A regional plant-protection service needs an unmanned aircraft to spread granular fertiliser and bait on wet, steep or planted ground where tractors cannot go. It buys by public tender for many depots. One operator must unload, fill, fly, wash and stow the aircraft, and any depot must be able to fit a spare part with ordinary hand tools.

The product is a four-rotor agricultural drone with a granule hopper and spreader. Two powered liquid-spray outlets and their flow metering stay aboard, because a liquid tank with pumps will follow as a separate kit. The depots already own packs and chargers. The pack has 18 cells in series, 66.6 V and 30 Ah, weighs 14.6 kg and has a case of 117 × 270 × 318 mm. Its keyed plug sits in a head that overhangs the back by 50 mm, and it has grooves in both sides and a catch hole in one.

The maker builds light farm machinery. It has no composite lay-up shop, and plastic thicker than about 5.5 mm comes out of its moulds with voids.

| Need | Target or limit |
|---|---|
| Volume | 300 a year |
| Granule payload | 50 kg |
| Mass with pack, hopper empty | 48.6 kg |
| Peak lift that each rotor's supports must bear | 490 N |
| Landing, fully loaded | 2 g on all feet |
| Hover, fully loaded, on one pack | 6 min |
| Height to the filling mouth | 950 mm at most |
| Stowed, rotor blades on | 2.6 × 1.1 × 1.05 m at most |
| Stowing | one person, no tools; no arm may come loose in flight |
| Stopping the granules | within 1.5 s |
| Weather | rain, fertiliser dust, hose washing (IPX5 for electronics) |
| Works cost without pack | €9,000, tooling included |

**Design reasoning**

**What 50 kg asks of four rotors**

The pieces as sized add up to an estimated 55 kg with the pack, not 48.6 kg, so I size for 105 kg at take-off. Each rotor then carries 105 × 9.81 / 4 = 258 N in hover. The supports must bear 490 N. At the fold, 783 mm inboard of the rotor, that is 384 N·m. A 2 g landing puts 515 N on each foot.

**Where the hopper sits and how the arms stow**

| Choice | Option | At the brief's limits | Result |
|---|---|---|---|
| Hopper | wholly under the frame | the same hopper lifts rails and stowed arms by 321 mm, to about 1.25 m | over 1.05 m stowed |
| | between the rails | mouth at 848 mm | chosen |
| Fold | downward | 783 mm from fold to rotor, arm only 557 mm up | hits the ground |
| | sideways, upright pins | both arms of a side lie at one height | they collide |
| | sideways, pins leaning 12.5° | tube axes pass about 110 mm apart | chosen |
| Rotor | 1.2 m | 5.1 min of hover with a fifth of the charge kept | too short |
| | 1.42 m | 6.0 min on the same terms | chosen |
| Blades | laid-up carbon | needs a shop the maker lacks | lost |
| | moulded nylon | thick sections need two shots | chosen |

The frame is an open rectangle: two side rails, two cross beams and four corner blocks. The hopper hangs between the rails with the pack behind it. Neighbouring rotors stand at least 1,595 mm apart, which leaves 173 mm between discs.

**Arms that lock open**

Each arm is a 50 mm carbon tube with a 2 mm wall. At the sleeve's mouth it sees 490 × 679 / 3,480 mm³ = 96 MPa. A 10 mm pin carries the fold. Opposite it, a hooked lever rides over a roller and stops 4° past centre, so its pull keeps it shut. A sprung 4 mm pin drops into the lever only when it is home. Rubber-lined clips on the rails take the folded tubes.

**Motor, controller and blade**

Direct drive needs no gearbox at these speeds.

| | Needed | Given |
|---|---|---|
| Torque, loaded hover | 15.5 N·m, estimated | 17 rated, 35 peak |
| Phase current at 0.26 N·m/A | 60 A hover, 135 A peak | 100 A continuous, 200 A peak |
| Thrust on the lower 6004 bearing, which takes all the lift | 490 N | about 2.5 kN, half its static rating |

A blade weighs about 0.38 kg with its centre 0.30 m out. At 2,300 rpm (241 rad/s) it pulls 0.38 × 241² × 0.30 = 6.6 kN. Its 10 mm shoulder screw is held in two lugs and shears at 6,600 / (2 × 78.5) = 42 MPa.

The root is 14 mm thick, far over the moulding limit. So a core no thicker than 5.4 mm is moulded first and the skin is moulded over it.

**From hopper to field**

The hopper's ledges rest on two bent bearers. Four pegs under these stand in load cells, so the aircraft weighs what is left. A keeper screw across each peg stops the hopper lifting.

A slotted gate swings 80° to open two ports. Its servo gears down 3:1, so it turns 240° of its 270° and gives 1.5 × 3 = 4.5 N·m at stall, against a 4 N·m peak. The disc needs 1.8 N·m at 1,300 rpm, which is 245 W from a 250 W motor geared 62:18. A stirrer rides free on a 2 mm eccentric, so it shakes the granules without grinding them.

The liquid outlets are spinning discs under the rear rotors. Each takes 0.22 N·m at 15,000 rpm, or 346 W of its motor's 350 W.

**Materials and processes at 300 a year**

The cost target decides two large items. The hopper is rotationally moulded, because 300 a year cannot repay an injection tool of that size. The blades are moulded, because 2,400 a year do repay theirs.

| Pieces | Material | Process | What it asks of the shape |
|---|---|---|---|
| Rails, cross beams | 6061-T6 | extruded box, sawn, bore broached | true bore for plugs with 0.2 mm play |
| Corner blocks, hinge halves | 6061-T6 | milled | pockets open to the cutter |
| Motor mounts; tube clamps and clips | 6061-T6; 6063-T6 | extruded, sawn | constant section |
| Motor bases, bells | 6061-T6 | turned, milled | bearing and magnet seats coaxial |
| Hubs, hub plates, lock levers | 7075-T6 | milled | flat outlines |
| Blades and cores | PA6-GF30 | injection moulded | draft; no shot over 5.4 mm |
| Landing loops | 6061-T6 | bent soft, then aged | one bend radius, 57 mm |
| Hopper | HDPE | rotationally moulded | rounded edges, even wall |
| Covers; trays | ASA; PC-ABS V0 | injection moulded | draft, cored bosses |
| Spreader housing and disc, spray stalks | PA6-GF30 | injection moulded | draft |
| Gate, gate floor, collar | stainless 304 | laser cut; collar bent | flat blanks |
| Gate gears; disc gears | stainless 303; hardened 420 | hobbed | clear run-out |
| Bearers, divider, lids | 5052-H32 | laser cut, some bent | wide bends |
| Gaskets; grommets and feet | foam; EPDM | die cut; pressed | simple outlines |

**Bought parts**

Tubes, wound stators, magnet rings, controllers, bearings, spray and disc motors, servo, load cells, radar and flight electronics are bought. Screws and bearings are stainless, because fertiliser rusts plain steel.

**Leads, hoses and washing**

Copper bars in the tail feed two 10 mm² leads to each arm. All arm leads pass a 21 mm way through block and hinge. The way is rounded to 12 mm radius at the fold, and slack lies coiled in the tube. The spray hoses take the same way in the rear arms. Both electronics bays close on foam squeezed from 3 to 2 mm. Flight electronics and spreader have separate fuses.

**Building and mending it**

1. Screw rails, beams and blocks together; add load cells, landing loops and braces.
2. Wire each motor to its controller on the bench, and fit them to the arm as one unit.
3. Pin the arms to the frame.
4. Fit trays, boards, bars and covers.
5. Drop in the hopper with its spreader and fit the keeper screws.
6. Screw on the propellers, then lower the pack until its catch snaps.

Four screws free a propeller and four free the hopper from its cells.

**Check against the brief**

| Need | Verdict |
|---|---|
| 300 a year | processes chosen to suit; shop hours to be worked out |
| 50 kg payload | to be tested in flight |
| 48.6 kg | missed: about 55 kg by estimate; 6.4 kg, or 16% of all but the pack, must be saved with the supports still good for 490 N, or the buyer asked whether 55 kg will do |
| 490 N supports | to be tested; tube at 96 MPa |
| 2 g landing | to be tested |
| 6 min hover | to be tested: 30 × 60 / 238 A = 7.6 min to empty, only 6.0 with a fifth kept, and less if the pack first sags to 238 × 66.6 / 250 = 63.4 V, where the socket's limit calls a landing |
| Mouth height | met, 848 mm of 950 allowed |
| Stowed size | met, about 2.29 × 0.97 × 0.93 m with the levers open, inside 2.6 × 1.1 × 1.05 m |
| One person, no tools | met, if one side is folded at a time |
| One operator unloads it | not shown: some 40 kg without the pack is too much to lift alone, so a ramp or hoist must be worked out |
| Spares with hand tools | shown for propellers and hopper; pressed, glued or soldered pieces must be supplied as built units, still to be listed |
| No arm loose in flight | to be tested; lever past centre and a sprung pin |
| Granules stopped | to be tested; 1 s at the servo's set speed, which 4 N·m on the gate would slow; a stronger servo if that passes 1.5 s |
| Existing pack | guides 271 mm apart take its 270 mm, and their ribs have 0.2 mm of play in its grooves as drawn; grooves, plug and catch hole to be measured on a depot's pack |
| Liquid outlets and metering | aboard; flow and supply current to be tested with the tank kit |
| IPX5, rain and dust | to be tested, also on the vented lift motors; their wave washers are plain spring steel and must be stainless |
| €9,000 | not costed; pieces, hours and tooling must be priced before release; served by the rotationally moulded hopper and moulded blades |

The weak spots, and what each calls for:

- **Pack socket.** Hover draws 238 A of its 250 A. With both liquid outlets running in place of the spreader it is about 245 A, before the kit's pumps. Current rises as the pack's voltage sags, so the flight controller is set to call a landing at a steady 250 A, and the tank must be filled to suit. If that ends a granule flight before 6 min, mass must come off: at 48.6 kg empty, hover takes about 238 × (98.6 / 105)^1.5 = 217 A.
- **Lift in hand.** If hover takes 1,900 rpm, 2,300 rpm gives 258 × (2,300 / 1,900)² = 378 N. That covers a 1.3 g climb, but is well short of the 490 N the supports are sized for. The brief asks 490 N of the supports, not of the rotors. Whether 378 / 258 = 1.47 times hover is enough to steer the full aircraft in gusts must be tested in flight.
- **Motors near their ratings.** By estimate the lift motors hover at 91% of rated torque, and disc and spray motors run at 98% or more of rated power. The loads must be measured and the motors run hot; any that overheats must be larger or do less.
- **Blade flutter.** It is estimated at about 3,000 rpm and must be proved on a whirl stand. The speed controllers cap the rotors at 2,300 rpm, 23% below the estimate, and the cap goes lower if the stand shows that this is too close.
- **Folding order.** With both front or both rear arms folded first, the empty aircraft can tip over. The front arm of one side goes first, then its rear arm, and they open in reverse. The lids over the corner blocks are laser-marked 1 to 4 in that order, since a rear rotor also strikes the front arm beside it if that is still open. The two rear lids are one part, turned over, so it bears a 2 on one face and a 4 on the other.
- **Stopping the motors.** There is no wired stop. The pilot cuts them by radio, and the pack's button isolates the power. Nobody can reach that button past turning rotors, so a second radio stop must cut the speed controllers directly. Its line to all four of them has still to be worked out, and so has the way to keep a fault in it from stopping the rotors in flight.

**Not yet safe to fly**

The second radio stop and the saving in mass are not in the model that follows. Both hold up its release, as does the blades' proof on the whirl stand; for the mass, the buyer's yes to 55 kg would also do.

design.py (build123d, millimetres) builds the pieces and their assembly, and ends with product, the parts list, where each made piece names the folder of its shop programs. Its other words: bodies: what moves as one, the first standing still; joins: how the copies of a body hold; joints: a tree, each at 0 in the pose drawn; stops: copies that meet at the end of a range; couples: gears, screws, belts and cables; cables: drawn only; order: each copy with the way it comes from, and how far; show: about six seconds of the product at work; carries: the load of its use; yearly: how many are made in a year; spec: the ratings, loads, sizes and flows of such a product; drives: what moves each axis; tools: tool points with their payload; balances: it walks, flies, swims or balances. Part 1 of 5:

FILE: design.py
"""Agricultural quadcopter, set up for spreading granules. The nose points to -x."""

import math
from functools import cache

from build123d import *


# Layout
ARM_Z = 557  # middle of the frame and axis of the open arms
ARM_ROOT = (286, 213)  # middle of a corner block's face
ARM_ANGLE = 51  # from the long axis
ARM_LENGTH = 813  # from that face to the rotor's axis
CORNERS = {"front left": (-1, -1), "rear left": (1, -1), "rear right": (1, 1), "front right": (-1, 1)}
ROTOR_ANGLES = (74, 94, 23, 96)
PITCH = {3: 0.5, 4: 0.7, 5: 0.8, 6: 1.0, 8: 1.25}  # ISO metric coarse
CLEAR = {3: 3.4, 4: 4.5, 5: 5.5, 6: 6.6, 8: 9.0}  # ISO 273 medium
PILOT, TAPPING_CLEAR = 2.8, 3.9  # for ST3.5 screws in plastic and in thin aluminium
LAMP_PILOT = 2.3  # for ST2.9
DRAFT, SHELL_GAP = 1.5, 0.3  # halves that clamp stand so far off their middle plane

# Frame
BOX_W, BOX_H, BOX_WALL = 31.75, 60.325, 2.5  # box section of the rails and cross beams
BOX_FLANGE = 4  # its top and bottom hold M4 threads
RAIL_Y, RAIL_END = 175, 245
BEAM_X, BEAM_END = 301, 145
PLUG, PLUG_PLAY, PLUG_WALL, PLUG_LEAD_IN = 50, 0.2, 5.5, 1  # the corner block's plugs, in the section's broached bore
PLUG_SCREWS, PLUG_SCREW_Z = (10, 40), 16  # from the section's end
BLOCK_HALF, BLOCK_SIDE, BLOCK_FACE_WALL, BLOCK_FLOOR = 30, 253, 19, 8
CABLE_BORE = 21  # through the corner block and the hinge
LID_T, LID_SCREWS, LID_GAP = 1.21, [(257.5, 208), (308, 178)], 0.5  # over the corner block's channel, clear of the covers' gaskets
HOSE_INLET, HOSE_INLET_D = (262, 180), 13  # in a rear block's floor
BEAM_WINDOWS, BEAM_WINDOW_D = [(62, 13.5), (62, -13), (34, 0)], 24  # cable ways
GROMMET_WALL, GROMMET_FLANGE, RAIL_OUTLET = 2, 1.2, 10
BEAM_UNIT_SCREW_Y = 58  # battery socket behind, junction box in front
CLIP_X, CLIP_SCREWS = 138, (17, 20)
CLIP_W, CLIP_WALL, CLIP_PLATE, CLIP_LINER = 18, 3, (46, 56, 5.5), 7.5
CLIP_MOUTH, LINER_MOUTH = 130, 116  # degrees: the jaws stand 60 apart and the rubber lips 43, for the 50 tube
CELL_X, CELL_SCREW, CELL_BODY, CELL_H, CELL_LEAD = (-140, 70), 21, (32, 28), 13, 7  # load cells on the rails
PEG_FLANGE, PEG_D, PEG_L, PEG_PLAY, PEG_GROOVE, PEG_SEAT = (24, 3), 16, 11, 1, (12, 4.5), 9  # the hopper's pegs stand in the cells
KEEPER = (8.2, 3.75)  # a screw across the peg's groove: beside its axis, and under the cell's top
DIVIDER_X, DIVIDER_T, DIVIDER_H, DIVIDER_FLANGE, DIVIDER_SCREW_X = 154.5, 2.28, 54, 52, 201
GUIDE_X, GUIDE_L, GUIDE_Z, GUIDE_RAMP, GUIDE_SCREW_Z = 219, 24, (-30, 41), (14, 8), 14
GUIDE_RIB, GUIDE_RIB_H, GUIDE_RIB_Z, GUIDE_PLAY = 12.4, 5.5, (-29, 26), 0.2
CATCH_X, CATCH_DROP, CATCH_W, CATCH_FOOT, CATCH_SCREW, CATCH_GAP = 236, 23, 20, 6.5, 7.5, 0.8  # the battery's catch under the right rail
ANTENNA_X = 184

# Arm fold: x along the arm from the corner block, y toward the lock
FOLD, FOLD_ROLL = 135, 12.5  # the pin leans, so the front arms fold over the rear ones
SPLIT, HINGE_HALF, PIN_Y, PIN_D, KNUCKLE_R = 30, 29, -36, 10, 11
KNUCKLE_HALF, BUSH_FLANGE, KNUCKLE_GAP_Y = 12, 1, -19.5
HINGE_SCREW, HINGE_FLANGE, HINGE_CBORE = (18, 20), 10, 10.5
HINGE_DOWEL, HINGE_DOWEL_Z, HINGE_DOWEL_DEPTH, HINGE_DOWEL_FIT = (5, 12), 21, 7, 0.03
LUG_Y, LUG_HALF, LOCK_Y, LOCK_PIN_D = 56, 23, 46, 8
LEVER_X, LEVER_T, LEVER_L, LEVER_SWING, LEVER_PLAY = 41, 15, 150, 85, 0.2
ROLLER_REACH, ROLLER_D, ROLLER_BORE, HOOK_R, SLOT_FLOOR, SLOT_END, SAFETY_R = 18, 11, 8.53, 32.5, 13, 67, 14
PAST_CENTRE, ECCENTRIC, ROLLER_PIN_D, PIN_PLAY, PIN_GROOVE = 4, 0.2, (8, 8.5, 9), 0.02, (16.5, 4.5, 7.6)  # the groove's height, width and diameter
SAFETY_HOLE = 4.6  # the 4 pin finds it wherever the eccentric is set, and holds the lever within 2 of its 4 degrees past centre
DOWEL_OVER, DOWEL_UNDER = 0.01, 0.01  # m6 pins in holes that are reamed small
BELL_MOUTH_R, BELL_MOUTH_THROAT, BELL_MOUTH_Y = 12, 15, -2.5  # where the leads bend at the fold
TUBE_START, SLEEVE_END, SLEEVE_R = 70, 134, 28.5
PINCH_Y, PINCH_HALF, PINCH_X, SLIT = -35, 9, (98, 122), 2
SLIT_SAW_D, SLIT_START, SLIT_Y = 63, 92, -21
SLEEVE_POCKET = (50, 2), (29, 42), 15
TUBE_D, TUBE_WALL, TUBE_PAST = 50, 2, 12  # the tube ends this far past the rotor's axis
TUBE_KEY_X, TUBE_KEY_Y, TUBE_KEY_HOLE, MOUNT_KEY_X, TUBE_LEAD_IN = 84, 33, 5.1, -38, 0.8  # a locating screw at each end of the tube
LEAD_IN = 0.5
# Index plungers by their thread: pitch, pin and its travel, length of thread, hexagon across and high, knob across and high
PLUNGERS = {8: (1, 4, 15, 10, 5, 18, 17), 12: (1.5, 6, 20, 14, 7, 25, 24)}
RIVET_NUTS = {4: (6, 9, 10, 4.5), 5: (7, 10, 15, 6.5)}  # by their thread: hole, head, length under it, length of thread
RIVET_HEAD = 1

# Arm end: x outward from the rotor's axis, z up from the tube's axis
MOUNT_L, MOUNT_R, MOUNT_TOP, MOUNT_FLANGE, MOUNT_W = 116, 28, 40, 4, 86
MOUNT_LUG, MOUNT_LUG_Z, MOUNT_SCREW_Z = 8, -44, -36
MOUNT_PINCH_X, STALK_SCREW_X, MOUNT_OUTLET_X, MOUNT_OUTLET_D = (-48, -28), (-6, 13), (28.5, 40.5), 11
MOTOR_SCREW = (25, 36)
MOTOR_KEY_Y, MOTOR_KEY, MOTOR_KEY_PLAY = 27, (5, 1.5), 0.3  # turns the motor's leads toward the controller
ESC_X, ESC_W, ESC_Z, ESC_TOP, ESC_CEILING, ESC_WALL = (-205, -73), 68, 30, 59, 50.5, 2.5
ESC_FIN_START, ESC_FIN, ESC_FIN_GAP, ESC_FINS = -150, 2, 4.2, 10
ESC_FLOOR_T, ESC_SCREW_Y, ESC_END_SCREW_X = 1.9, 29.5, -86
CLAMP_X, CLAMP_L, CLAMP_SCREW, CLAMP_EAR, CLAMP_GAP, LEAD_HOLE = -158, 36, 12, 10, 0.5, 24
PHASE_Z, PHASE_PITCH, PHASE_HOLE, PHASE_D = 46.8, 9.5, 7, 5
ESC_BOARD_X, ESC_UNDER, TERMINAL_X, TERMINAL_PITCH = (-195, -111), 40.5, -118, 12  # the phases' screw terminals, under the board's end
ESC_BOARD_W, ESC_CAPACITOR, ESC_CAPACITOR_PITCH = 48, (13, 30), 14  # the 100 A board and its three capacitors
SUPPLY_D, SUPPLY_Y, SUPPLY_ROOT_X = 6, 3.1, -188  # the supply's two tails are soldered and potted in, and leave along the board's underside
LEAD_CLAMP_X, LEAD_CLAMP, LEAD_CLAMP_SCREW_Y, LEAD_SQUEEZE = -182, (36, 10, 8), 12.5, 0.8
LAMP_D, LAMP_PLUG, LAMP_RIM, LAMP_WALL, LAMP_DOME, LAMP_SCREW, LAMP_BOARD_D, LAMP_BOARD_Z = 52, 12, 9, 2.5, 18, 14, 40, 2
LAMP_FLUTES = 16, 11, 1.8, 0.6  # on the lens: how many, length, width, height

# Lift motor: z up from the underside of its base
MOTOR_D, BASE_RIM, BASE_FLOOR, BASE_RIB, BASE_PAD, BOSS_D, BOSS_TOP = 138, 12, 3, 14, 8.5, 50, 38
VENT_R, VENT_D, VENTS = 58.5, 11, 12  # cooling air comes in through the base
BELL_VENT_D, BELL_VENTS = 6, 24  # and the bell throws it out above the windings
BEARING_6004, BEARING_Z, SHOULDER_D, BEARING_GRIP = (20, 42, 12), (9, 27), 37, 0.02
JOURNAL_GRIP, GLUE_GAP = 0.01, 0.04  # k5 under the inner rings; room for retaining compound
STATOR_D, STATOR_Z, STACK, SLOTS, POLES, AIR_GAP = 122, 19, 20, 36, 42, 0.5
BELL_Z, BELL_TOP, BELL_PLATE, BELL_WALL, BELL_HUB_D, BELL_HUB_Z, RING_Z = 13, 53, 4, 2.5, 56, 41, (17, 41)
SHAFT_HEAD, RETAINER = (28, 4), (26, 3)
HUB_BAR_Z, HUB_T, HUB_W, HUB_SCREW, PILLAR_L, BLADE_PIVOT = 68, 6.5, 44, 15, 53, 50
BLADE_ROOT, BLADE_NECK, BLADE_WASHER, BLADE_BUSH_D, BLADE_SWING = 14, 20, (36, 1), 14, 95
# The blade's bolt is an ISO 7379 shoulder screw. Its plain shoulder fills both lugs and stands 1 into the washer under the nut
BOLT_SHOULDER, BOLT_HEAD, BOLT_RELIEF, BOLT_NECK, BOLT_THREAD, BOLT_WASHER, BOLT_PLAY = (10, 30), (16, 7), (9.4, 2), (6.25, 2.8), (8, 13), (10.5, 20, 2), 0.03
BLADE_TAKE_UP = 0.3  # the bush is so much shorter than blade and washers, so the lock nut sets the friction
# from the pivot, leading edge, trailing edge, pitch angle, thickness, height of the axis, fullness (1: the root's block, 0: the aerofoil).
# The neck starts as the root's whole section, centred on the pivot, and rises at the angle at which lift and spin pull on it.
BLADE_ROWS = [(BLADE_NECK, HUB_W / 2, -HUB_W / 2, 0, BLADE_ROOT, 0, 1), (36, 22.5, -23, 2, 13.8, 0.5, 0.95), (58, 26, -31, 10, 13.2, 1.5, 0.6), (85, 33, -50, 21, 12.3, 2, 0.2),
              (115, 38, -60, 24, 11.5, 2.5, 0), (170, 39, -58, 20, 11.5, 3, 0), (250, 37, -53, 15, 10.5, 1.5, 0), (350, 34, -47, 12, 9.5, -1, 0), (450, 31, -41, 9, 8, -3.5, 0),
              (540, 27, -36, 8, 6.5, -6, 0), (600, 21, -34, 7, 5.5, -8, 0), (638, 13, -33, 7, 4.2, -9, 0), (661, 4, -32, 6, 3, -10, 0)]
BLADE_EDGE, BLADE_CAMBER = 0.8, 0.05
BLADE_GATE = (6, 4.5)  # a pad on the root, from which the gate is cut; so large, it stays open while the blade is packed
BLADE_SHOT, BLADE_SKIN = 5.4, 3  # the thickest that one shot moulds sound: where the blade is thicker it is moulded over a core
CORE_EDGE, CORE_SHARE, CORE_PADS, CORE_PAD_D = 1, 0.65, (170, 330, 490), 3  # the core takes this share of what is over; its pads centre it in the mould

# Atomizer
NECK, HEAD_LEAN = (5, -199), 30
STALK_HALF, STALK_WALL, STALK_LEAD_Z = 15, 2.5, -58
STALK_OUTLINE = [(-16, -30), (23, -30), (23, -50), (21, -66), (22, -211), (-15, -190), (-14, -150), (-8, -66), (-16, -50)]
SPRAY_MOTOR_D, SPRAY_MOTOR_Z, SPRAY_CLAMP, SPRAY_EAR = 38, (-66, -3), 19, (27.5, -11, 4)
SPRAY_SCREW, GUARD_D, GUARD_T, VALVE_R, VALVE_TURN, SPRAY_DISC_D, SPRAY_RIBS = 12.5, 90, 8, 30, 45, 84, 24
MOTOR_SHAFT_D, MOTOR_FLAT = 5, 2  # atomizer and spreader motors have D shafts

# Landing gear
LEG_D, LEG_WALL, LEG_BEND, FOOT_D, FOOT_L, FOOT_X = 25.4, 1.6, 57, 34, 24, 249
LEG_TOP, LEG_KNEE, SKID_Y, SKID_X, HUMP = (288, 174), (363, 234, 127), 268, (327, 196), (102, 252, 97)
FOOT_LUG, FOOT_SCREW_Y = 7, 20.5
SOCKET_D, SOCKET_L, SOCKET_HEAD, SOCKET_SCREW, SOCKET_BOLT = 34.925, 62, 22, 9.5, 47
BRACE_Z, BRACE_D, BRACE_WALL, BRACE_SHORT, BRACE_KEY = 293, 15.875, 1.5, 17, (30, 5)
TEE_WALL, TEE_HALF, TEE_REACH, TEE_EAR, TEE_EARS = 3.5, 27, 44, 4, [(21.5, 0), (-30, 16.5), (-30, -16.5)]
SADDLE_L, SADDLE_SCREW, SADDLE_T, METER_PORT = 44, (14, 15), 4, (18, 56, 22)

# Hopper. A facet is a point on it, the heading of its normal and that normal's elevation; each has its mirror image.
BEARER_T, BEARER_L, BEARER_EDGE, BEARER_FOOT = 2.28, 244, 187, 535  # an angle under each ledge, behind the rail
TIE_D, TIE_Z, TIE_THREAD = 7.938, 545, 10  # two rods across the hopper, from bearer to bearer
HOPPER_WALL, HOPPER_R, HOPPER_LEDGE, HOPPER_TOP = 3, 12, ARM_Z + BOX_H / 2 + CELL_H + PEG_FLANGE[1] + BEARER_T, 802
HOPPER_SIDE, HOPPER_BACK, HAUNCH_Z, HAUNCH_ANGLE = 152, 149, HOPPER_LEDGE - 10, 32
BEAD_DEPTH, BEAD_FLANK, BEAD_R = 14, 50, 6  # across the back wall, which it keeps off the divider; granules slide off its flank
HOPPER_UPPER = [((0, 0, HOPPER_LEDGE), 0, -90), ((0, 0, 778), 0, 90), ((0, 200, 0), 90, 0), ((-265, 0, 0), 180, 0), ((151, 0, 0), 0, 0),
                ((-143, 200, 0), 129, 0), ((108, 200, 0), 45, 0), ((0, 200, 714), 90, 40), ((-265, 0, 742), 180, 45), ((151, 0, 748), 0, 40),
                ((-143, 200, 722), 129, 38), ((108, 200, 722), 45, 38)]
HOPPER_LOWER = [((0, 0, 640), 0, 90), ((0, 0, 160), 0, -90), ((0, HOPPER_SIDE, 0), 90, 0), ((-262, 0, 0), 180, 0), ((HOPPER_BACK, 0, 0), 0, 0),
                ((-178, 152, 0), 122, 0), ((122, 152, 0), 50, 0), ((-262, 0, 365), 180, -22), ((-205, 0, 222), 180, -59),
                ((149, 0, 286), 0, -28), ((111, 0, 215), 0, -54), ((0, 152, 222), 90, -52), ((-137, 152, 233), 135, -45), ((89, 152, 255), 45, -42)]
NECK_REAR, NECK_SIDE, NECK_FRONT, NECK_CHAMFER, NECK_CORNER = 124, 148, -218, (-152, 96), 12
HOPPER_HAUNCH = [((0, 0, 635), 0, 90), ((0, 0, 560), 0, -90), ((0, 180, 0), 90, 0), ((-261, 0, 0), 180, 0), ((148, 0, 0), 0, 0), ((-147, 196, 0), 129, 0), ((104, 196, 0), 45, 0),
                 *[((x, HOPPER_SIDE, HAUNCH_Z), heading, -HAUNCH_ANGLE) for x, heading in ((0, 90), (-178, 122), (122, 50))]]  # under the ledge
HOPPER_SHOULDER = [((0, 0, 800), 0, 90), ((0, 0, 748), 0, -90), ((NECK_REAR, 0, 782), 0, 30), ((0, NECK_SIDE, 782), 90, 30), ((NECK_FRONT, 0, 782), 180, 30),
                   ((NECK_FRONT, NECK_CHAMFER[1], 782), 128, 20), ((NECK_REAR - NECK_CORNER, NECK_SIDE, 782), 45, 16)]  # round the mouth
OUTLET_X, OUTLET_D, OUTLET_Z = -31, 126, 124
COLLAR_Z, COLLAR_T, COLLAR_R, COLLAR_SCREW_Z, COLLAR_SCREW_X = (784, 848), 0.91, 1.5, 793, (-130, 100)
COLLAR_GAP = 2  # the moulded neck strays by 1 %
WINDOW, WINDOW_PITCH = (21, 27), 32

# Spreader
SPREADER_WALL, THROAT_R, SPREADER_SCREW_Z, SPREADER_SOCKET_Y, SPREADER_SOCKET_Z = 3, 60, 143, 99.3, 81
SPREADER_STEPS = [(85, 124), (87, 98), (98, 92), (99.5, 72), (124, 64), (125, 59)]  # radius, height
FLOOR_D, FLOOR_T, FLOOR_TOP, FLOOR_SCREW_R, FLOOR_SCREW_ANGLES = 162, 2.66, 119, 74, (50, 130, 230, 310)
GATE_D, GATE_T, GATE_SWING, PORT_R, PORT_HALF, GATE_KEY = 132, 1.21, 80, 37, 38, (22, 18)
GATE_BUSH_D, GATE_BUSH_FLANGE, GATE_BUSH_Z, GATE_BUSH_PLAY, GATE_BUSH_GRIP, GATE_END_PLAY, GATE_RECESS_D = 25, 28, 113, 0.15, 0.08, 0.2, 32  # acetal, in the floor
GATE_RING, GATE_RING_Z, GATE_GROOVE = (19.5, 1.5), 117.2, (19.7, 2)  # the O-ring in the gate gear's hub, squeezed 18 %
MODULE, GEAR_CENTRES, DISC_TEETH, GATE_TEETH = 0.8, 32, (18, 62), (20, 60)
CASE_H, CASE_DEPTH, CASE_X, CASE_W, CASE_BOSS_Z, CASE_SCREWS = 23, 15.5, (-76, 56), 62, 73, [(-70, 23), (-70, -23), (50, 23), (50, -23)]
CASE_POCKET, CASE_GASKET, CASE_REBATE = ((-63.5, 43), 53, 8), (3, 2), 1.35  # the foam gasket's width and thickness, and the depth it is squeezed to
BEARING_608, BEARING_SPACER, SPINDLE_SLEEVE_D, CASE_GRIP, SPINDLE_GRIP = (8, 22, 7), 12, 10, 0.01, 0.008
PINION_HUB, PINION_HOLE, THRUST_WASHER, FLOOR_SINK = (12, 5.5), 17, (10.5, 16, 0.5), 6.9
GATE_GEAR_Z, DISC_GEAR_Z, GEAR_W = 110.1, 102.8, 6
SPLINE_TEETH, SPLINE_D, SPLINE_PLAY = 25, (5.3, 5.9), 0.08  # standard servo spline 25T
SPINDLE_WAY, DISC_HUB_D, SERVO_WINDOW, SERVO_BODY, SERVO_SEAL_H, DISC_MOTOR_SEAT = 16, 14, (43, 23, 3.3), (40, 20, 1.5), 6, (36.5, 5)
FILLET_RELIEF = (9.5, 0.8)  # clears the corner at the spindle's collar
SERVO_X, SERVO_EARS, SPINDLE_Z, SPINDLE_FLAT, SPINDLE_THREAD = -42, (24.5, 5), (44, 150), 3, 11
DISC_D, DISC_Z, DISC_T, VANE_R, VANE_H, VANES = 214, 42, 3, 60, 12, 6
STIRRER_L, STIRRER_W, STIRRER_T, STIRRER_HUB_D, STIRRER_THROW, STIRRER_Z = 84, 6, 7, 29, 2, 145
BEARING_6802, STIRRER_SHOULDER_D, STIRRER_COLLAR, STIRRER_WASHER = (15, 24, 5), 21, (18, 4), (4.3, 12, 1)
STIRRER_HUB_Z, STIRRER_SEAL_H, STIRRER_CAP = (-3.5, 10.5), 3, (22, 4)  # from the bearing's underside: a lip seal below it and a shut cap above

# Covers, drawn with the outer end toward +x
COVER_WALL, COVER_R = 2.5, 4
GASKET_T, GASKET_GAP, GASKET_W, GASKET_INSET = 3, 2, 5, 0.3  # foam; the screws' bosses leave it this gap, and so squeeze it by a third
END_GASKET_T, END_GASKET_Y, GASKET_PATCH = 5, (164, 177), [(312, 160), (340, 188), (312, 195)]  # where a tray's walls end at the corner blocks
LID_TOP = ARM_Z + BOX_H / 2 + LID_T  # lids, trays' rims and the battery socket's flange make one level under the gaskets
SEAM = LID_TOP + GASKET_GAP
COVER_SIDE = (393, 162, SEAM), 73
TAIL_PLAN = [COVER_SIDE, ((438, 0, SEAM), 0), ((438, 98, SEAM), 35)]
TAIL_WING = [((255, 0, SEAM), 180, 2), ((255, 0, 607), 0, 88), ((393, 150, 598), 35, 70)]
TAIL_CROWN = [((283, 0, SEAM), 180, 2), ((285, 0, 639), 0, 82), ((375, 0, 626), 0, 75), ((285, 122, 641), 80, 45), ((428, 0, 612), 0, 35), ((425, 96, 612), 35, 35)]
TAIL_BELLY = [((0, 0, 508), 0, -90), ((437, 0, 548), 0, -35), ((437, 96, 545), 35, -35), ((393, 158, 535), 73, -45)]
NOSE_PLAN = [COVER_SIDE, ((477, 0, SEAM), 0), ((420, 153, SEAM), 46)]
NOSE_WING = [((215, 0, SEAM), 180, 2), ((215, 0, 625), 0, 86), ((393, 156, 606), 73, 50), ((215, 207, SEAM), 90, 3)]
NOSE_CROWN = [((270, 0, SEAM), 180, 2), ((275, 0, 683), 0, 82), ((375, 0, 666), 0, 62), ((473, 0, 600), 0, 36), ((275, 98, 683), 87, 42), ((450, 88, 626), 46, 38)]
NOSE_CHEEK = [((250, 0, SEAM), 180, 2), ((333, 0, 622), 0, 8), ((270, 0, 664), 0, 88), ((270, 128, 660), 90, 72), ((300, 176, 622), 73, 18)]
NOSE_BELLY = [((0, 0, 510), 0, -90), ((476, 0, 552), 0, -33), ((420, 150, 548), 46, -35), ((393, 158, 538), 73, -45)]
TRAY_INNER_END = [((285, 0, 526), 180, -2), ((317, 170, 526), 135, -2)]
TAIL_NOTCH = [(200, 141), (281, 141, 4), (281, 74, 4), (332, 74, 4)]  # round the battery
NOSE_NOTCH = [(200, 158), (269, 102, 12)]  # round the hopper
TRAY_SCREW_Y, COVER_BEAM_SCREW, COVER_POSTS = 80, (306, 138), [(412, 80), (390, 143)]
TAIL_VENT, TAIL_VENT_X, TAIL_VENT_PITCH, TAIL_VENT_Y = (10, 4.5), 426, 12, (12, 36, 72)  # slots in pairs
VENT_PATCH, METER_LEAD_PORT, RADAR_PORT_X, LEAD_PORT_D = (25, 23, 0.3), (372, -124), 322, 8  # a membrane behind each pair, and a grommet round each lead
TAIL_PAD, TAIL_PAD_UP, TAIL_PAD_DOWN = (26, 1.5), (23, 6), (5, -28)  # the shield across the tail's seam: half widths and heights
SOCKET_FLANGE_Y = TAIL_NOTCH[-1][1] + COVER_WALL
BATTERY_X, BATTERY_W, BATTERY_Z, BATTERY_NOSE, HANDLE_AT = (160, 277), 270, (320, 638), (327, 140), (231, 98)
DECK_Z, DECK_T, DECK_POSTS = 556, 3.04, [(336, 123), (336, -123), (436, 48), (436, -48)]
MODULES = {"Flight controller": ((374, -4), (60, 44, 22)), "Radio receiver": ((364, -84), (50, 36, 14)), "Satellite receiver": ((434, 0), (24, 56, 30))}
BAR_X, BAR_Z, BAR_T, BAR_W, BAR_ENDS, BAR_STEM, BAR_LUGS, BAR_POST_Y = 366, (565, 539), 3.04, 20, (-80, 104), (336, 13), (56, 68), 96
BAR_FEED_Y, LUG_T, FEED_LUG_T = 30, 1.5, 0.8
FUSE_BOARD, FUSE_BOARD_AT, POWER_BOARD, POWER_BOARD_AT, BOARD_T, BOARD_INSET = (40, 116), (403, 0, 548), (56, 84), (369, 72), 1.6, 4.5
FUSE_SOCKETS = {"bars": (-11, 0), "trunk": (-20, -39), "spreader": (-20, 40), "rear left": (-20, -21.5), "rear right": (-20, 23), "battery": (13, -2), "flow meter": (0, -52)}
POWER_SOCKETS = {"trunk": (-28, -10.5), "front left": (-28, 6.5), "front right": (-28, -27), "junction box": (-12.5, -37), "flight controller": (6, -37), "satellite": (14, -27.5), "radar": (-12.5, -27.5)}
SOCKET_PEG, TRUNK_PEGS, FEED_HOLES = (5.25, 3), 3.85, (5, 1.8)  # Micro-Fit 3.0: its pegs from the board's edge, their holes, and their places on 10 poles; pitch and holes of the XT30 plug
FUSE_X, FUSE_Y, FUSE_CLIP = (-1.8, 6.8, 15.4), 28, (34.7, 7.6, 2)  # 6.3 x 32 fuses; their clips' span, pitch and holes

# Worked out
RAIL_TOP, RAIL_BOTTOM = ARM_Z + BOX_H / 2, ARM_Z - BOX_H / 2
RAIL_OUTSIDE, RAIL_INSIDE = RAIL_Y + BOX_W / 2, RAIL_Y - BOX_W / 2
BLOCK_FACE, TRAY_END, TRAY_STEP = BEAM_X + BOX_W / 2 - BOX_WALL - PLUG_PLAY / 2, BEAM_X + BOX_W / 2 + LID_GAP, RAIL_BOTTOM - GASKET_GAP
CASE_TOP = FLOOR_TOP - FLOOR_T
CASE_FLOOR, CASE_BOTTOM = CASE_TOP - CASE_DEPTH, CASE_TOP - CASE_H
SPLINE_Z = CASE_FLOOR + 1, CASE_FLOOR + 6
SPINDLE_BEARING_Z = CASE_FLOOR - 2 * BEARING_608[2] - BEARING_SPACER, CASE_FLOOR - BEARING_608[2]
SLEEVE_Z = GATE_GEAR_Z - THRUST_WASHER[2] - 0.1, STIRRER_Z - STIRRER_COLLAR[1]
ECCENTRIC_TOP, DISC_MOTOR_Z = SPINDLE_Z[1] + 0.5, CASE_BOTTOM + DISC_MOTOR_SEAT[1]
CATCH_Z, CATCH_FACE = RAIL_BOTTOM - CATCH_DROP, BATTERY_W / 2 + CATCH_GAP + PLUNGERS[12][2]
GATE_HUB_TOP, PINION_SCREW_Z = FLOOR_TOP + GATE_T + 0.2, DISC_GEAR_Z + GEAR_W + PINION_HUB[1] / 2
HUB_PLATE_Z = HUB_BAR_Z + HUB_T + BLADE_ROOT + 2 * BLADE_WASHER[1]
BLADE_Z = HUB_PLATE_Z - BLADE_WASHER[1] - BLADE_ROOT / 2
SERVO_SCREWS = [(SERVO_X + i * SERVO_EARS[0], j * SERVO_EARS[1]) for i in (-1, 1) for j in (-1, 1)]
BASE = (Align.CENTER, Align.CENTER, Align.MIN)
X, Y, Z = Vector(1, 0, 0), Vector(0, 1, 0), Vector(0, 0, 1)

# Helpers


def polar(r, angle):
    return Vector(r * math.cos(math.radians(angle)), r * math.sin(math.radians(angle)))


def both(*values):
    return [side * value for value in values for side in (-1, 1)]


def grid(a, b):
    return [(i * a, j * b) for i in (-1, 1) for j in (-1, 1)]


def at(point, way):
    """A place whose z points along way."""
    return Plane(Vector(point), z_dir=Vector(way)).location


def rod(points, way, d, length, mode=Mode.ADD):
    """A cylinder from a point, or from each of a list, along way."""
    with Locations(*[at(p, way) for p in (points if isinstance(points, list) else [points])]):
        Cylinder(d / 2, length, align=BASE, mode=mode)


def bore(points, way, d, depth):
    rod(points, way, d, depth, Mode.SUBTRACT)


def tapped(points, way, d, depth):
    """A blind thread, with three pitches of drilled hole under it."""
    bore(points, way, d, depth)
    bore(points, way, round(d - PITCH[d], 1), depth + 3 * PITCH[d])


def countersink(point, way, hole, d):
    add(Solid.make_cone(d / 2, hole / 2, (d - hole) / 2, Plane(Vector(point), z_dir=Vector(way))), mode=Mode.SUBTRACT)


def cone(point, way, d, length, draft=DRAFT):
    """A moulded boss or core pin: d at the point, narrowing along way."""
    return Solid.make_cone(d / 2, d / 2 - length * math.tan(math.radians(draft)), length, Plane(Vector(point), z_dir=Vector(way)))


def pin(point, way, d, length):
    return Solid.make_cylinder(d / 2, length, Plane(Vector(point), z_dir=Vector(way)))


def peg(point, way, d, length, draft=DRAFT, mode=Mode.ADD):
    add(cone(point, way, d, length, draft), mode=mode)


def slab(x, y, z, mode=Mode.ADD):
    with Locations((sum(x) / 2, sum(y) / 2, sum(z) / 2)):
        Box(abs(x[1] - x[0]), abs(y[1] - y[0]), abs(z[1] - z[0]), mode=mode)


def outline(points, plane=Plane.XY):
    """A sketch through (x, y) or (x, y, corner radius)."""
    corners = [tuple(p)[:2] for p in points]
    area = sum(a[0] * b[1] - b[0] * a[1] for a, b in zip(corners, corners[1:] + corners[:1]))
    with BuildSketch(plane) as sketch:
        Polygon(*(corners if area > 0 else corners[::-1]), align=None)
        for p in points:
            if isinstance(p, tuple) and len(p) == 3:
                fillet(sketch.vertices().sort_by_distance(p[:2])[0], p[2])
    return sketch.sketch


def mirrored(points):
    """The points of one half, and back along the other."""
    return [*points, *[(p[0], -p[1], *p[2:]) for p in points[::-1]]]


def turned(points, mode=Mode.ADD):
    """Revolves the (radius, z) points about Z."""
    revolve(outline(points, Plane.XZ), Axis.Z, mode=mode)


def raise_by(sketch, z0, z1, taper=0, mode=Mode.ADD):
    extrude(sketch.moved(Pos(0, 0, z0)), amount=abs(z1 - z0), dir=Z if z1 > z0 else -Z, taper=taper, mode=mode)


def faceted(facets, radius, inset=0.0):
    """The body inside the facets and their mirror images, with round edges; inset gives the room inside a wall."""
    core = Solid.make_box(1200, 800, 1000, Plane((-600, -400, 0)))
    for (x, y, z), heading, elevation in facets:
        normal = polar(math.cos(math.radians(elevation)), heading) + Z * math.sin(math.radians(elevation))
        for side in (1, -1) if abs(normal.Y) > 1e-6 else (1,):
            plane = Plane((x, side * y, z), z_dir=(normal.X, side * normal.Y, normal.Z))
            core = core.split(plane.offset(-radius), Keep.BOTTOM)
    return core.offset_3d([], radius - inset, kind=Kind.ARC)


def gear_outline(teeth):
    """Involute spur teeth, 20 degrees, with 0.06 of backlash; a gap lies on +x."""
    pitch_r = MODULE * teeth / 2
    base_r, tip_r, root_r = pitch_r * math.cos(math.radians(20)), pitch_r + MODULE, pitch_r - 1.25 * MODULE
    involute = lambda r: math.degrees(math.tan(math.acos(min(1, base_r / r))) - math.acos(min(1, base_r / r)))
    half = lambda r: 90 / teeth - math.degrees(0.03 / pitch_r) + involute(pitch_r) - involute(r)
    up, down = ([polar(r, 180 / teeth + side * half(r)) for r in (root_r, pitch_r, tip_r)] for side in (-1, 1))
    tooth = [Edge.make_three_point_arc(*up), Edge.make_line(up[-1], down[-1]), Edge.make_three_point_arc(*down[::-1]),
             Edge.make_line(down[0], polar(root_r, 540 / teeth - half(root_r)))]
    return Face(Wire([edge.rotate(Axis.Z, 360 * k / teeth) for k in range(teeth) for edge in tooth]))


def flatted(d, *flats):
    """A round section with flats at these x."""
    with BuildSketch() as sketch:
        Circle(d / 2)
        for x in flats:
            with Locations((x + math.copysign(d / 2, x), 0)):
                Rectangle(d, d, mode=Mode.SUBTRACT)
    return sketch.sketch


# Places


def arm_place(corner):
    """At the corner block's face: x along the open arm, z up."""
    sx, sy = CORNERS[corner]
    way = polar(1, ARM_ANGLE)
    return Plane((sx * ARM_ROOT[0], sy * ARM_ROOT[1], ARM_Z), x_dir=(sx * way.X, sy * way.Y, 0), z_dir=Z).location


def hinge_place(corner):
    """The same, turned about the arm: y toward the lock, z along the leaning pin."""
    sx, sy = CORNERS[corner]
    return arm_place(corner) * Rot(-sy * FOLD_ROLL + (180 if sx * sy > 0 else 0), 0, 0)


def pod_place(corner):
    return arm_place(corner) * Pos(ARM_LENGTH, 0, 0)


def motor_place(corner):
    return pod_place(corner) * Pos(0, 0, MOUNT_TOP)


def rotor_place(corner):
    return Pos(motor_place(corner).position) * Rot(0, 0, ROTOR_ANGLES[list(CORNERS).index(corner)])


def point(place, *local):
    return (place * Pos(*local)).position


def way(place, local):
    return point(place, *local) - place.position


def leg_points(sx, sy):
    """Half a landing loop: under the corner block, knee, heel, toe, hump."""
    points = [(*LEG_TOP, ARM_Z - BLOCK_HALF), LEG_KNEE, *[(x, SKID_Y, FOOT_D / 2) for x in SKID_X], HUMP]
    return [Vector(sx * x, sy * y, z) for x, y, z in points]


def leg_way(sx, sy):
    top, knee = leg_points(sx, sy)[:2]
    return (knee - top).normalized()


def socket_place(corner):
    """Under the corner block: z up the leg, x the way it splays."""
    down = leg_way(*CORNERS[corner])
    return Plane(leg_points(*CORNERS[corner])[0], x_dir=down.cross(Z).cross(down), z_dir=-down).location


def socket_screws(corner):
    sx, sy = CORNERS[corner]
    across = leg_way(sx, sy).cross(Z).normalized()
    return [leg_points(sx, sy)[0] + across * s for s in both(SOCKET_SCREW)]


def brace_end(sx, sy):
    top, down = leg_points(sx, sy)[0], leg_way(sx, sy)
    return top + down * ((BRACE_Z - top.Z) / down.Z)


def tee_place(corner):
    """Where brace and leg meet: x outward along the brace, y as near up the leg as it can be."""
    sx, sy = CORNERS[corner]
    return Plane(brace_end(sx, sy), x_dir=Y * sy, z_dir=(Y * sy).cross(-leg_way(sx, sy))).location


def brace_place(sx):
    """In the middle of a brace: x along it, y up the legs, z outward."""
    tee = tee_place("rear right" if sx > 0 else "front left")
    return Plane((tee.position.X, 0, BRACE_Z), x_dir=Y * sx, z_dir=way(tee, Z)).location


LEG_SPLAY = math.degrees(math.acos(-leg_way(1, 1).Z))
TEE_LEAN = math.degrees(math.asin(leg_way(1, 1).Y))
HEAD = Pos(NECK[0], 0, NECK[1]) * Rot(0, HEAD_LEAN, 0)
SPREADER = Pos(OUTLET_X, 0, 0)
NOSE = Rot(0, 0, 180)


def folded_tube_centre():
    """Where the folded front left tube passes its clip: out from the rail's face and up from its middle."""
    folded = hinge_place("front left") * Pos(SPLIT, PIN_Y) * Rot(0, 0, -FOLD) * Pos(-SPLIT, -PIN_Y)
    start, along = folded.position, way(folded, X)
    centre = start + along * ((CLIP_X - start.X) / along.X)
    return -centre.Y - RAIL_Y - BOX_W / 2, centre.Z - ARM_Z


# Frame


def box_profile(stock=0.0):
    """stock: what the extrusion leaves on each wall for the broach."""
    with BuildSketch(mode=Mode.PRIVATE) as section:
        Rectangle(BOX_W, BOX_H)
        Rectangle(BOX_W - 2 * (BOX_WALL + stock), BOX_H - 2 * (BOX_FLANGE + stock), mode=Mode.SUBTRACT)
    return section.sketch


def box_section(length):
    extrude(Plane.YZ * box_profile(), amount=length / 2, both=True)


def plug_screws(end):
    return [(x, z) for x in both(*[end - s for s in PLUG_SCREWS]) for z in both(PLUG_SCREW_Z)]


CLIP_HOLES = [(x + i, z) for x in both(CLIP_X) for i, z in grid(*CLIP_SCREWS)]


def side_rail(side):
    """Along x; side is the way its outer face looks along y. No screw stands into its bore, where the leads run."""
    outer, inner = Y * (side * BOX_W / 2), Y * (-side * BOX_W / 2)
    with BuildPart() as rail:
        box_section(2 * RAIL_END)
        bore([outer + (x, 0, z) for x, z in plug_screws(RAIL_END)], -outer, CLEAR[5], BOX_WALL)
        bore([outer + (x, 0, z) for x, z in CLIP_HOLES], -outer, 4, BOX_WALL)
        for x in CELL_X:
            bore([(x + s, 0, BOX_H / 2) for s in both(CELL_SCREW)], -Z, 4, BOX_FLANGE)
            bore((x, 0, BOX_H / 2), -Z, CELL_LEAD, BOX_FLANGE)  # the cell's lead
        bore([inner + (x, 0, z) for x in (DIVIDER_SCREW_X, GUIDE_X) for z in both(GUIDE_SCREW_Z)], -inner, CLEAR[4], BOX_WALL)
        if side > 0:
            bore([(CATCH_X, y, -BOX_H / 2) for y in both(CATCH_SCREW)], Z, 4, BOX_FLANGE)
        bore((ANTENNA_X, 0, -BOX_H / 2), Z, RAIL_OUTLET if side > 0 else 8, BOX_FLANGE)  # right: the spreader's lead; left: M8 x 0.75 for the antenna
    return rail.part


def make_left_rail():
    return side_rail(-1)


def make_right_rail():
    return side_rail(1)


def make_cross_beam():
    """Along x, its outer face toward -y. It lies under the covers"""
    with BuildPart() as beam:
        box_section(2 * BEAM_END)
        bore([(x, -BOX_W / 2, z) for x, z in plug_screws(BEAM_END)], Y, CLEAR[5], BOX_WALL)
        for x, z in BEAM_WINDOWS:
            bore([(side * x, -BOX_W / 2, z) for side in (-1, 1)], Y, BEAM_WINDOW_D, BOX_WALL)
        bore([(x, 0, BOX_H / 2) for x in both(BEAM_UNIT_SCREW_Y)], -Z, 4, BOX_FLANGE)
        bore([(x, BEAM_X - COVER_BEAM_SCREW[0], BOX_H / 2) for x in both(COVER_BEAM_SCREW[1])], -Z, 4, BOX_FLANGE)
        bore([(x, 0, -BOX_H / 2) for x in both(TRAY_SCREW_Y)], Z, 4, BOX_FLANGE)
    return beam.part


def block_plans(sx, sy):
    """Outline of a corner block, and of the cable channel in it."""
    half, along, across = BOX_W / 2 - BOX_WALL - PLUG_PLAY / 2, polar(1, ARM_ANGLE), polar(1, ARM_ANGLE - 90)
    root, room = Vector(ARM_ROOT), half - PLUG_WALL
    rail_tip, beam_tip = RAIL_END - PLUG, BEAM_END - PLUG
    a, b = root - across * BLOCK_HALF, root + across * BLOCK_HALF
    wall = root - along * BLOCK_FACE_WALL
    c, d = wall - across * 12, wall + across * ((BEAM_X + room - wall.X) / across.X)
    body = [(rail_tip, RAIL_Y - half, 2), (rail_tip, RAIL_Y + half, 2), (BLOCK_SIDE, RAIL_Y + half, 7.5), (BLOCK_SIDE, a.Y - 8, 6), (a.X, a.Y), (b.X, b.Y),
            (BEAM_X + half, b.Y - 5.5), (BEAM_X + half, beam_tip, 2), (BEAM_X - half, beam_tip, 2), (BEAM_X - half, RAIL_Y - half, 10)]
    channel = [(rail_tip - 9, RAIL_Y - room), (rail_tip - 9, RAIL_Y + room), (BLOCK_SIDE - 1, RAIL_Y + room, 10), (c.X, c.Y, 6), (d.X, d.Y, 8),
               (BEAM_X + room, beam_tip - 9), (BEAM_X - room, beam_tip - 9), (BEAM_X - room, RAIL_Y - room, 20)]
    return [outline([(sx * p[0], sy * p[1], *p[2:]) for p in points]) for points in (body, channel)]


def plug_tips(sx, sy):
    """The middle of each plug's end in the plan, and the way across it."""
    return (Vector(sx * (RAIL_END - PLUG), sy * RAIL_Y), Y), (Vector(sx * BEAM_X, sy * (BEAM_END - PLUG)), X)

def corner_block(corner):
    """Plugs into rail and beam, and carries hinge and leg. Drawn in its place."""
    sx, sy = CORNERS[corner]
    body, channel = block_plans(sx, sy)
    plug_half, inset = BOX_H / 2 - BOX_FLANGE - PLUG_PLAY / 2, BOX_W / 2 - BOX_WALL - PLUG_PLAY / 2
    hinge = hinge_place(corner)
    with BuildPart() as block:
        raise_by(body, ARM_Z - BLOCK_HALF, RAIL_TOP)
        for side in (-1, 1):
            step = (ARM_Z + side * plug_half, ARM_Z + side * BOX_H / 2)
            slab((0, sx * RAIL_END), (0, sy * 300), step, Mode.SUBTRACT)
            slab((0, sx * 400), (0, sy * BEAM_END), step, Mode.SUBTRACT)
            for tip, across in plug_tips(sx, sy):
                with BuildSketch(Plane(tip + Z * step[0], z_dir=across)):
                    RegularPolygon(PLUG_LEAD_IN, 4)
                extrude(amount=BOX_W / 2, both=True, mode=Mode.SUBTRACT)
        raise_by(channel, ARM_Z - BLOCK_HALF + BLOCK_FLOOR, RAIL_TOP, mode=Mode.SUBTRACT)
        for s in PLUG_SCREWS:
            bore([(sx * (RAIL_END - s), sy * (RAIL_Y + inset), ARM_Z + z) for z in both(PLUG_SCREW_Z)], -Y * sy, 5, PLUG_WALL)
            bore([(sx * (BEAM_X + inset), sy * (BEAM_END - s), ARM_Z + z) for z in both(PLUG_SCREW_Z)], -X * sx, 5, PLUG_WALL)
        if sx > 0:
            bore([(x, sy * (RAIL_Y - inset), ARM_Z + z) for x in (DIVIDER_SCREW_X, GUIDE_X) for z in both(GUIDE_SCREW_Z)], Y * sy, 4, PLUG_WALL)
            bore((HOSE_INLET[0], sy * HOSE_INLET[1], ARM_Z - BLOCK_HALF), Z, HOSE_INLET_D, BLOCK_FLOOR)
        tapped([(sx * x, sy * y, RAIL_TOP) for x, y in LID_SCREWS], -Z, 3, 6)
        bore([point(hinge, 0, 0, z) for z in both(HINGE_DOWEL_Z)], way(hinge, -X), HINGE_DOWEL[0] - HINGE_DOWEL_FIT, HINGE_DOWEL_DEPTH)
        tapped([point(hinge, 0, y, z) for y, z in grid(*HINGE_SCREW)], way(hinge, -X), 6, 12)
        bore(hinge.position, way(hinge, -X), CABLE_BORE, BLOCK_FACE_WALL + 7)
        bore(socket_screws(corner), Z, CLEAR[6], BLOCK_FLOOR)
    return block.part


def make_front_left_block():
    return corner_block("front left")


def make_rear_left_block():
    return corner_block("rear left")


def make_rear_right_block():
    return corner_block("rear right")


def make_front_right_block():
    return corner_block("front right")


def make_divider():
    """Between hopper and battery"""
    y, t = RAIL_Y - BOX_W / 2, DIVIDER_T
    x0, x1 = DIVIDER_X, DIVIDER_X + DIVIDER_FLANGE
    section = outline([(x1, y), (x0, y, 2.5 * t), (x0, -y, 2.5 * t), (x1, -y), (x1, t - y), (x0 + t, t - y, 1.5 * t), (x0 + t, y - t, 1.5 * t), (x1, y - t)])
    with BuildPart() as divider:
        raise_by(section, -DIVIDER_H / 2, DIVIDER_H / 2)
        bore([(DIVIDER_SCREW_X, -y, z) for z in both(GUIDE_SCREW_Z)], Y, CLEAR[4], 2 * y)
        bore([(x0, s, 0) for s in both(40, 110)], X, 30, t)
    return divider.part


GUIDE_BODY = RAIL_INSIDE - BATTERY_W / 2 - 0.5
GUIDE_SEAT = GUIDE_BODY - 6.5


def make_battery_guide():
    """Stands on the rail's inner face along z, with y up. Its ramp centres the battery; its rib runs in the battery's groove and carries it"""
    (low, top), (length, depth) = GUIDE_Z, GUIDE_RAMP
    with BuildPart() as guide:
        with BuildSketch():
            with Locations((0, (low + top) / 2)):
                RectangleRounded(GUIDE_L, top - low, 3)
        extrude(amount=GUIDE_BODY)
        extrude(outline([(top - length, GUIDE_BODY), (top, GUIDE_BODY - depth), (top, GUIDE_BODY)], Plane.YZ), amount=GUIDE_L, both=True, mode=Mode.SUBTRACT)
        with BuildSketch(Plane.XY.offset(GUIDE_BODY)):
            with Locations((0, sum(GUIDE_RIB_Z) / 2)):
                SlotOverall(GUIDE_RIB_Z[1] - GUIDE_RIB_Z[0], GUIDE_RIB, rotation=90)
        extrude(amount=GUIDE_RIB_H)
        bore([(0, y, 0) for y in both(GUIDE_SCREW_Z)], Z, CLEAR[4], GUIDE_BODY)
        bore([(0, y, GUIDE_SEAT) for y in both(GUIDE_SCREW_Z)], Z, 8, GUIDE_BODY)
    return guide.part


def make_catch_block():
    """Under the rail, with x outward and y up. It holds the plunger that snaps into the battery once that is home"""
    face, foot, bottom = CATCH_FACE - RAIL_Y, CATCH_SCREW + 6, -CATCH_DROP - CATCH_W / 2
    nose = face - PLUNGERS[12][2]
    with BuildPart() as block:
        raise_by(outline([(nose, 0, 2), (nose, bottom, 2), (face, bottom, 1), (face, -CATCH_FOOT, 5), (foot, -CATCH_FOOT, 1), (foot, 0)]), -CATCH_W / 2, CATCH_W / 2)
        bore((nose, -CATCH_DROP, 0), X, 12, face - nose)
        bore([(x, 0, 0) for x in both(CATCH_SCREW)], -Y, CLEAR[4], CATCH_FOOT)
    return block.part


CLIP_SEAT, CLIP_FLARE, CLIP_TURN = TUBE_D / 2 + 0.6, 2, 8  # the folded tube lies in it at a slant, and leaves it along the mouth


def clip_jaws(inside, outside, mouth):
    """An open ring round the folded tube."""
    with BuildSketch(mode=Mode.PRIVATE) as jaws:
        Circle(outside)
        Circle(inside, mode=Mode.SUBTRACT)
        Polygon((0, 0), *[polar(3 * outside, CLIP_TURN + a) for a in both(mouth / 2)], align=None, mode=Mode.SUBTRACT)
    return jaws.sketch


def clip_section():
    """x out from the rail, y toward the folded tube. Only the liner touches it; its lips hold the arm with about 90 N."""
    out, up = folded_tube_centre()
    (_, height, plate), seat = CLIP_PLATE, CLIP_SEAT + CLIP_LINER
    root = [polar(seat + CLIP_WALL / 2, a) + (out, up) for a in (250, 195)]
    with BuildSketch(mode=Mode.PRIVATE) as section:
        add(outline([(0, -height / 2), (plate + 4, -height / 2), *root, (0, height / 2)]))
        with Locations((out, up)):
            Circle(seat, mode=Mode.SUBTRACT)
            add(clip_jaws(seat, seat + CLIP_WALL, CLIP_MOUTH))
        add(outline([(plate, 4 - height / 2, 0.8), (root[0].X - 7, root[0].Y - 7, 1.5), (root[1].X - 1, root[1].Y - 12, 1.5), (plate, height / 2 - 1, 3)]), mode=Mode.SUBTRACT)
    return section.sketch


def make_arm_clip():
    width, _, plate = CLIP_PLATE
    with BuildPart() as clip:
        extrude(clip_section(), amount=width / 2, both=True)
        for side in (-1, 1):
            slab((plate, 200), (-200, 200), (side * CLIP_W / 2, side * width), Mode.SUBTRACT)
        bore([(0, y, z) for z, y in grid(*CLIP_SCREWS)], X, CLEAR[4], plate)
    return clip.part


def make_clip_liner():
    with BuildPart() as liner:
        extrude(clip_jaws(CLIP_SEAT, CLIP_SEAT + CLIP_LINER - 0.03, LINER_MOUTH), amount=CLIP_W / 2, both=True)
        turned([(0, -CLIP_W / 2), (CLIP_SEAT + CLIP_FLARE, -CLIP_W / 2), (CLIP_SEAT + 0.01, 0), (CLIP_SEAT + CLIP_FLARE, CLIP_W / 2), (0, CLIP_W / 2)], Mode.SUBTRACT)
    return liner.part


# Arm fold

ROLLER_PIN = Vector(LEVER_X - ROLLER_REACH, LOCK_Y - ECCENTRIC)


def bell_mouth(out):
    """Rounds the cable way's mouth in the fold's face, most of all toward the pin, where the leads wrap."""
    r, throat = BELL_MOUTH_R, BELL_MOUTH_THROAT / 2
    with BuildPart(mode=Mode.PRIVATE) as mouth:
        with BuildSketch(Plane.XZ):
            with BuildLine():
                Polyline((throat + r, 0), (throat + r, 1), (0, 1), (0, -r), (throat, -r))
                RadiusArc((throat, -r), (throat + r, 0), r)
            make_face()
        revolve(axis=Axis.Z)
    return at((SPLIT, BELL_MOUTH_Y, 0), out) * mouth.part


def make_hinge_base():
    slot = LEVER_T / 2 + LEVER_PLAY
    gap = KNUCKLE_HALF + BUSH_FLANGE + 0.1
    with BuildPart() as base:
        with BuildSketch(Plane.XY.offset(-HINGE_HALF)) as plan:
            Polygon((0, -HINGE_HALF), (SPLIT - 2.6, PIN_Y - KNUCKLE_R + 0.4), (SPLIT, PIN_Y), (SPLIT, LUG_Y), (15, LUG_Y), (0, HINGE_HALF + 3), align=None)
            with Locations((SPLIT, PIN_Y)):
                Circle(KNUCKLE_R)
            fillet(plan.vertices().sort_by_distance((SPLIT, PIN_Y + KNUCKLE_R))[0], 5)
            fillet(plan.vertices().sort_by_distance((15, LUG_Y))[0], 6)
        extrude(amount=2 * HINGE_HALF)
        for side in (-1, 1):
            slab((0, SPLIT), (HINGE_HALF, LUG_Y), (side * LUG_HALF, side * HINGE_HALF), Mode.SUBTRACT)
        slab((0, 2 * SPLIT), (2 * PIN_Y, KNUCKLE_GAP_Y), (-gap, gap), Mode.SUBTRACT)
        slab((0, SPLIT), (SLOT_FLOOR, LUG_Y), (-slot, slot), Mode.SUBTRACT)
        bore((SPLIT, PIN_Y, HINGE_HALF), -Z, PIN_D - DOWEL_UNDER, 2 * HINGE_HALF)
        bore(ROLLER_PIN, -Z, ROLLER_PIN_D[0], LUG_HALF)
        bore(ROLLER_PIN, Z, ROLLER_PIN_D[2], LUG_HALF)
        bore(ROLLER_PIN + Z * PIN_GROOVE[0], Y, 4, LUG_Y)
        bore((0, 0, 0), X, CABLE_BORE, SPLIT)
        add(bell_mouth(X), mode=Mode.SUBTRACT)
        bore([(0, 0, z) for z in both(HINGE_DOWEL_Z)], X, HINGE_DOWEL[0] + HINGE_DOWEL_FIT, HINGE_DOWEL_DEPTH)
        bore([(0, y, z) for y, z in grid(*HINGE_SCREW)], X, CLEAR[6], SPLIT)
        bore([(HINGE_FLANGE, y, z) for y, z in grid(*HINGE_SCREW)], X, HINGE_CBORE, SPLIT)
    return base.part
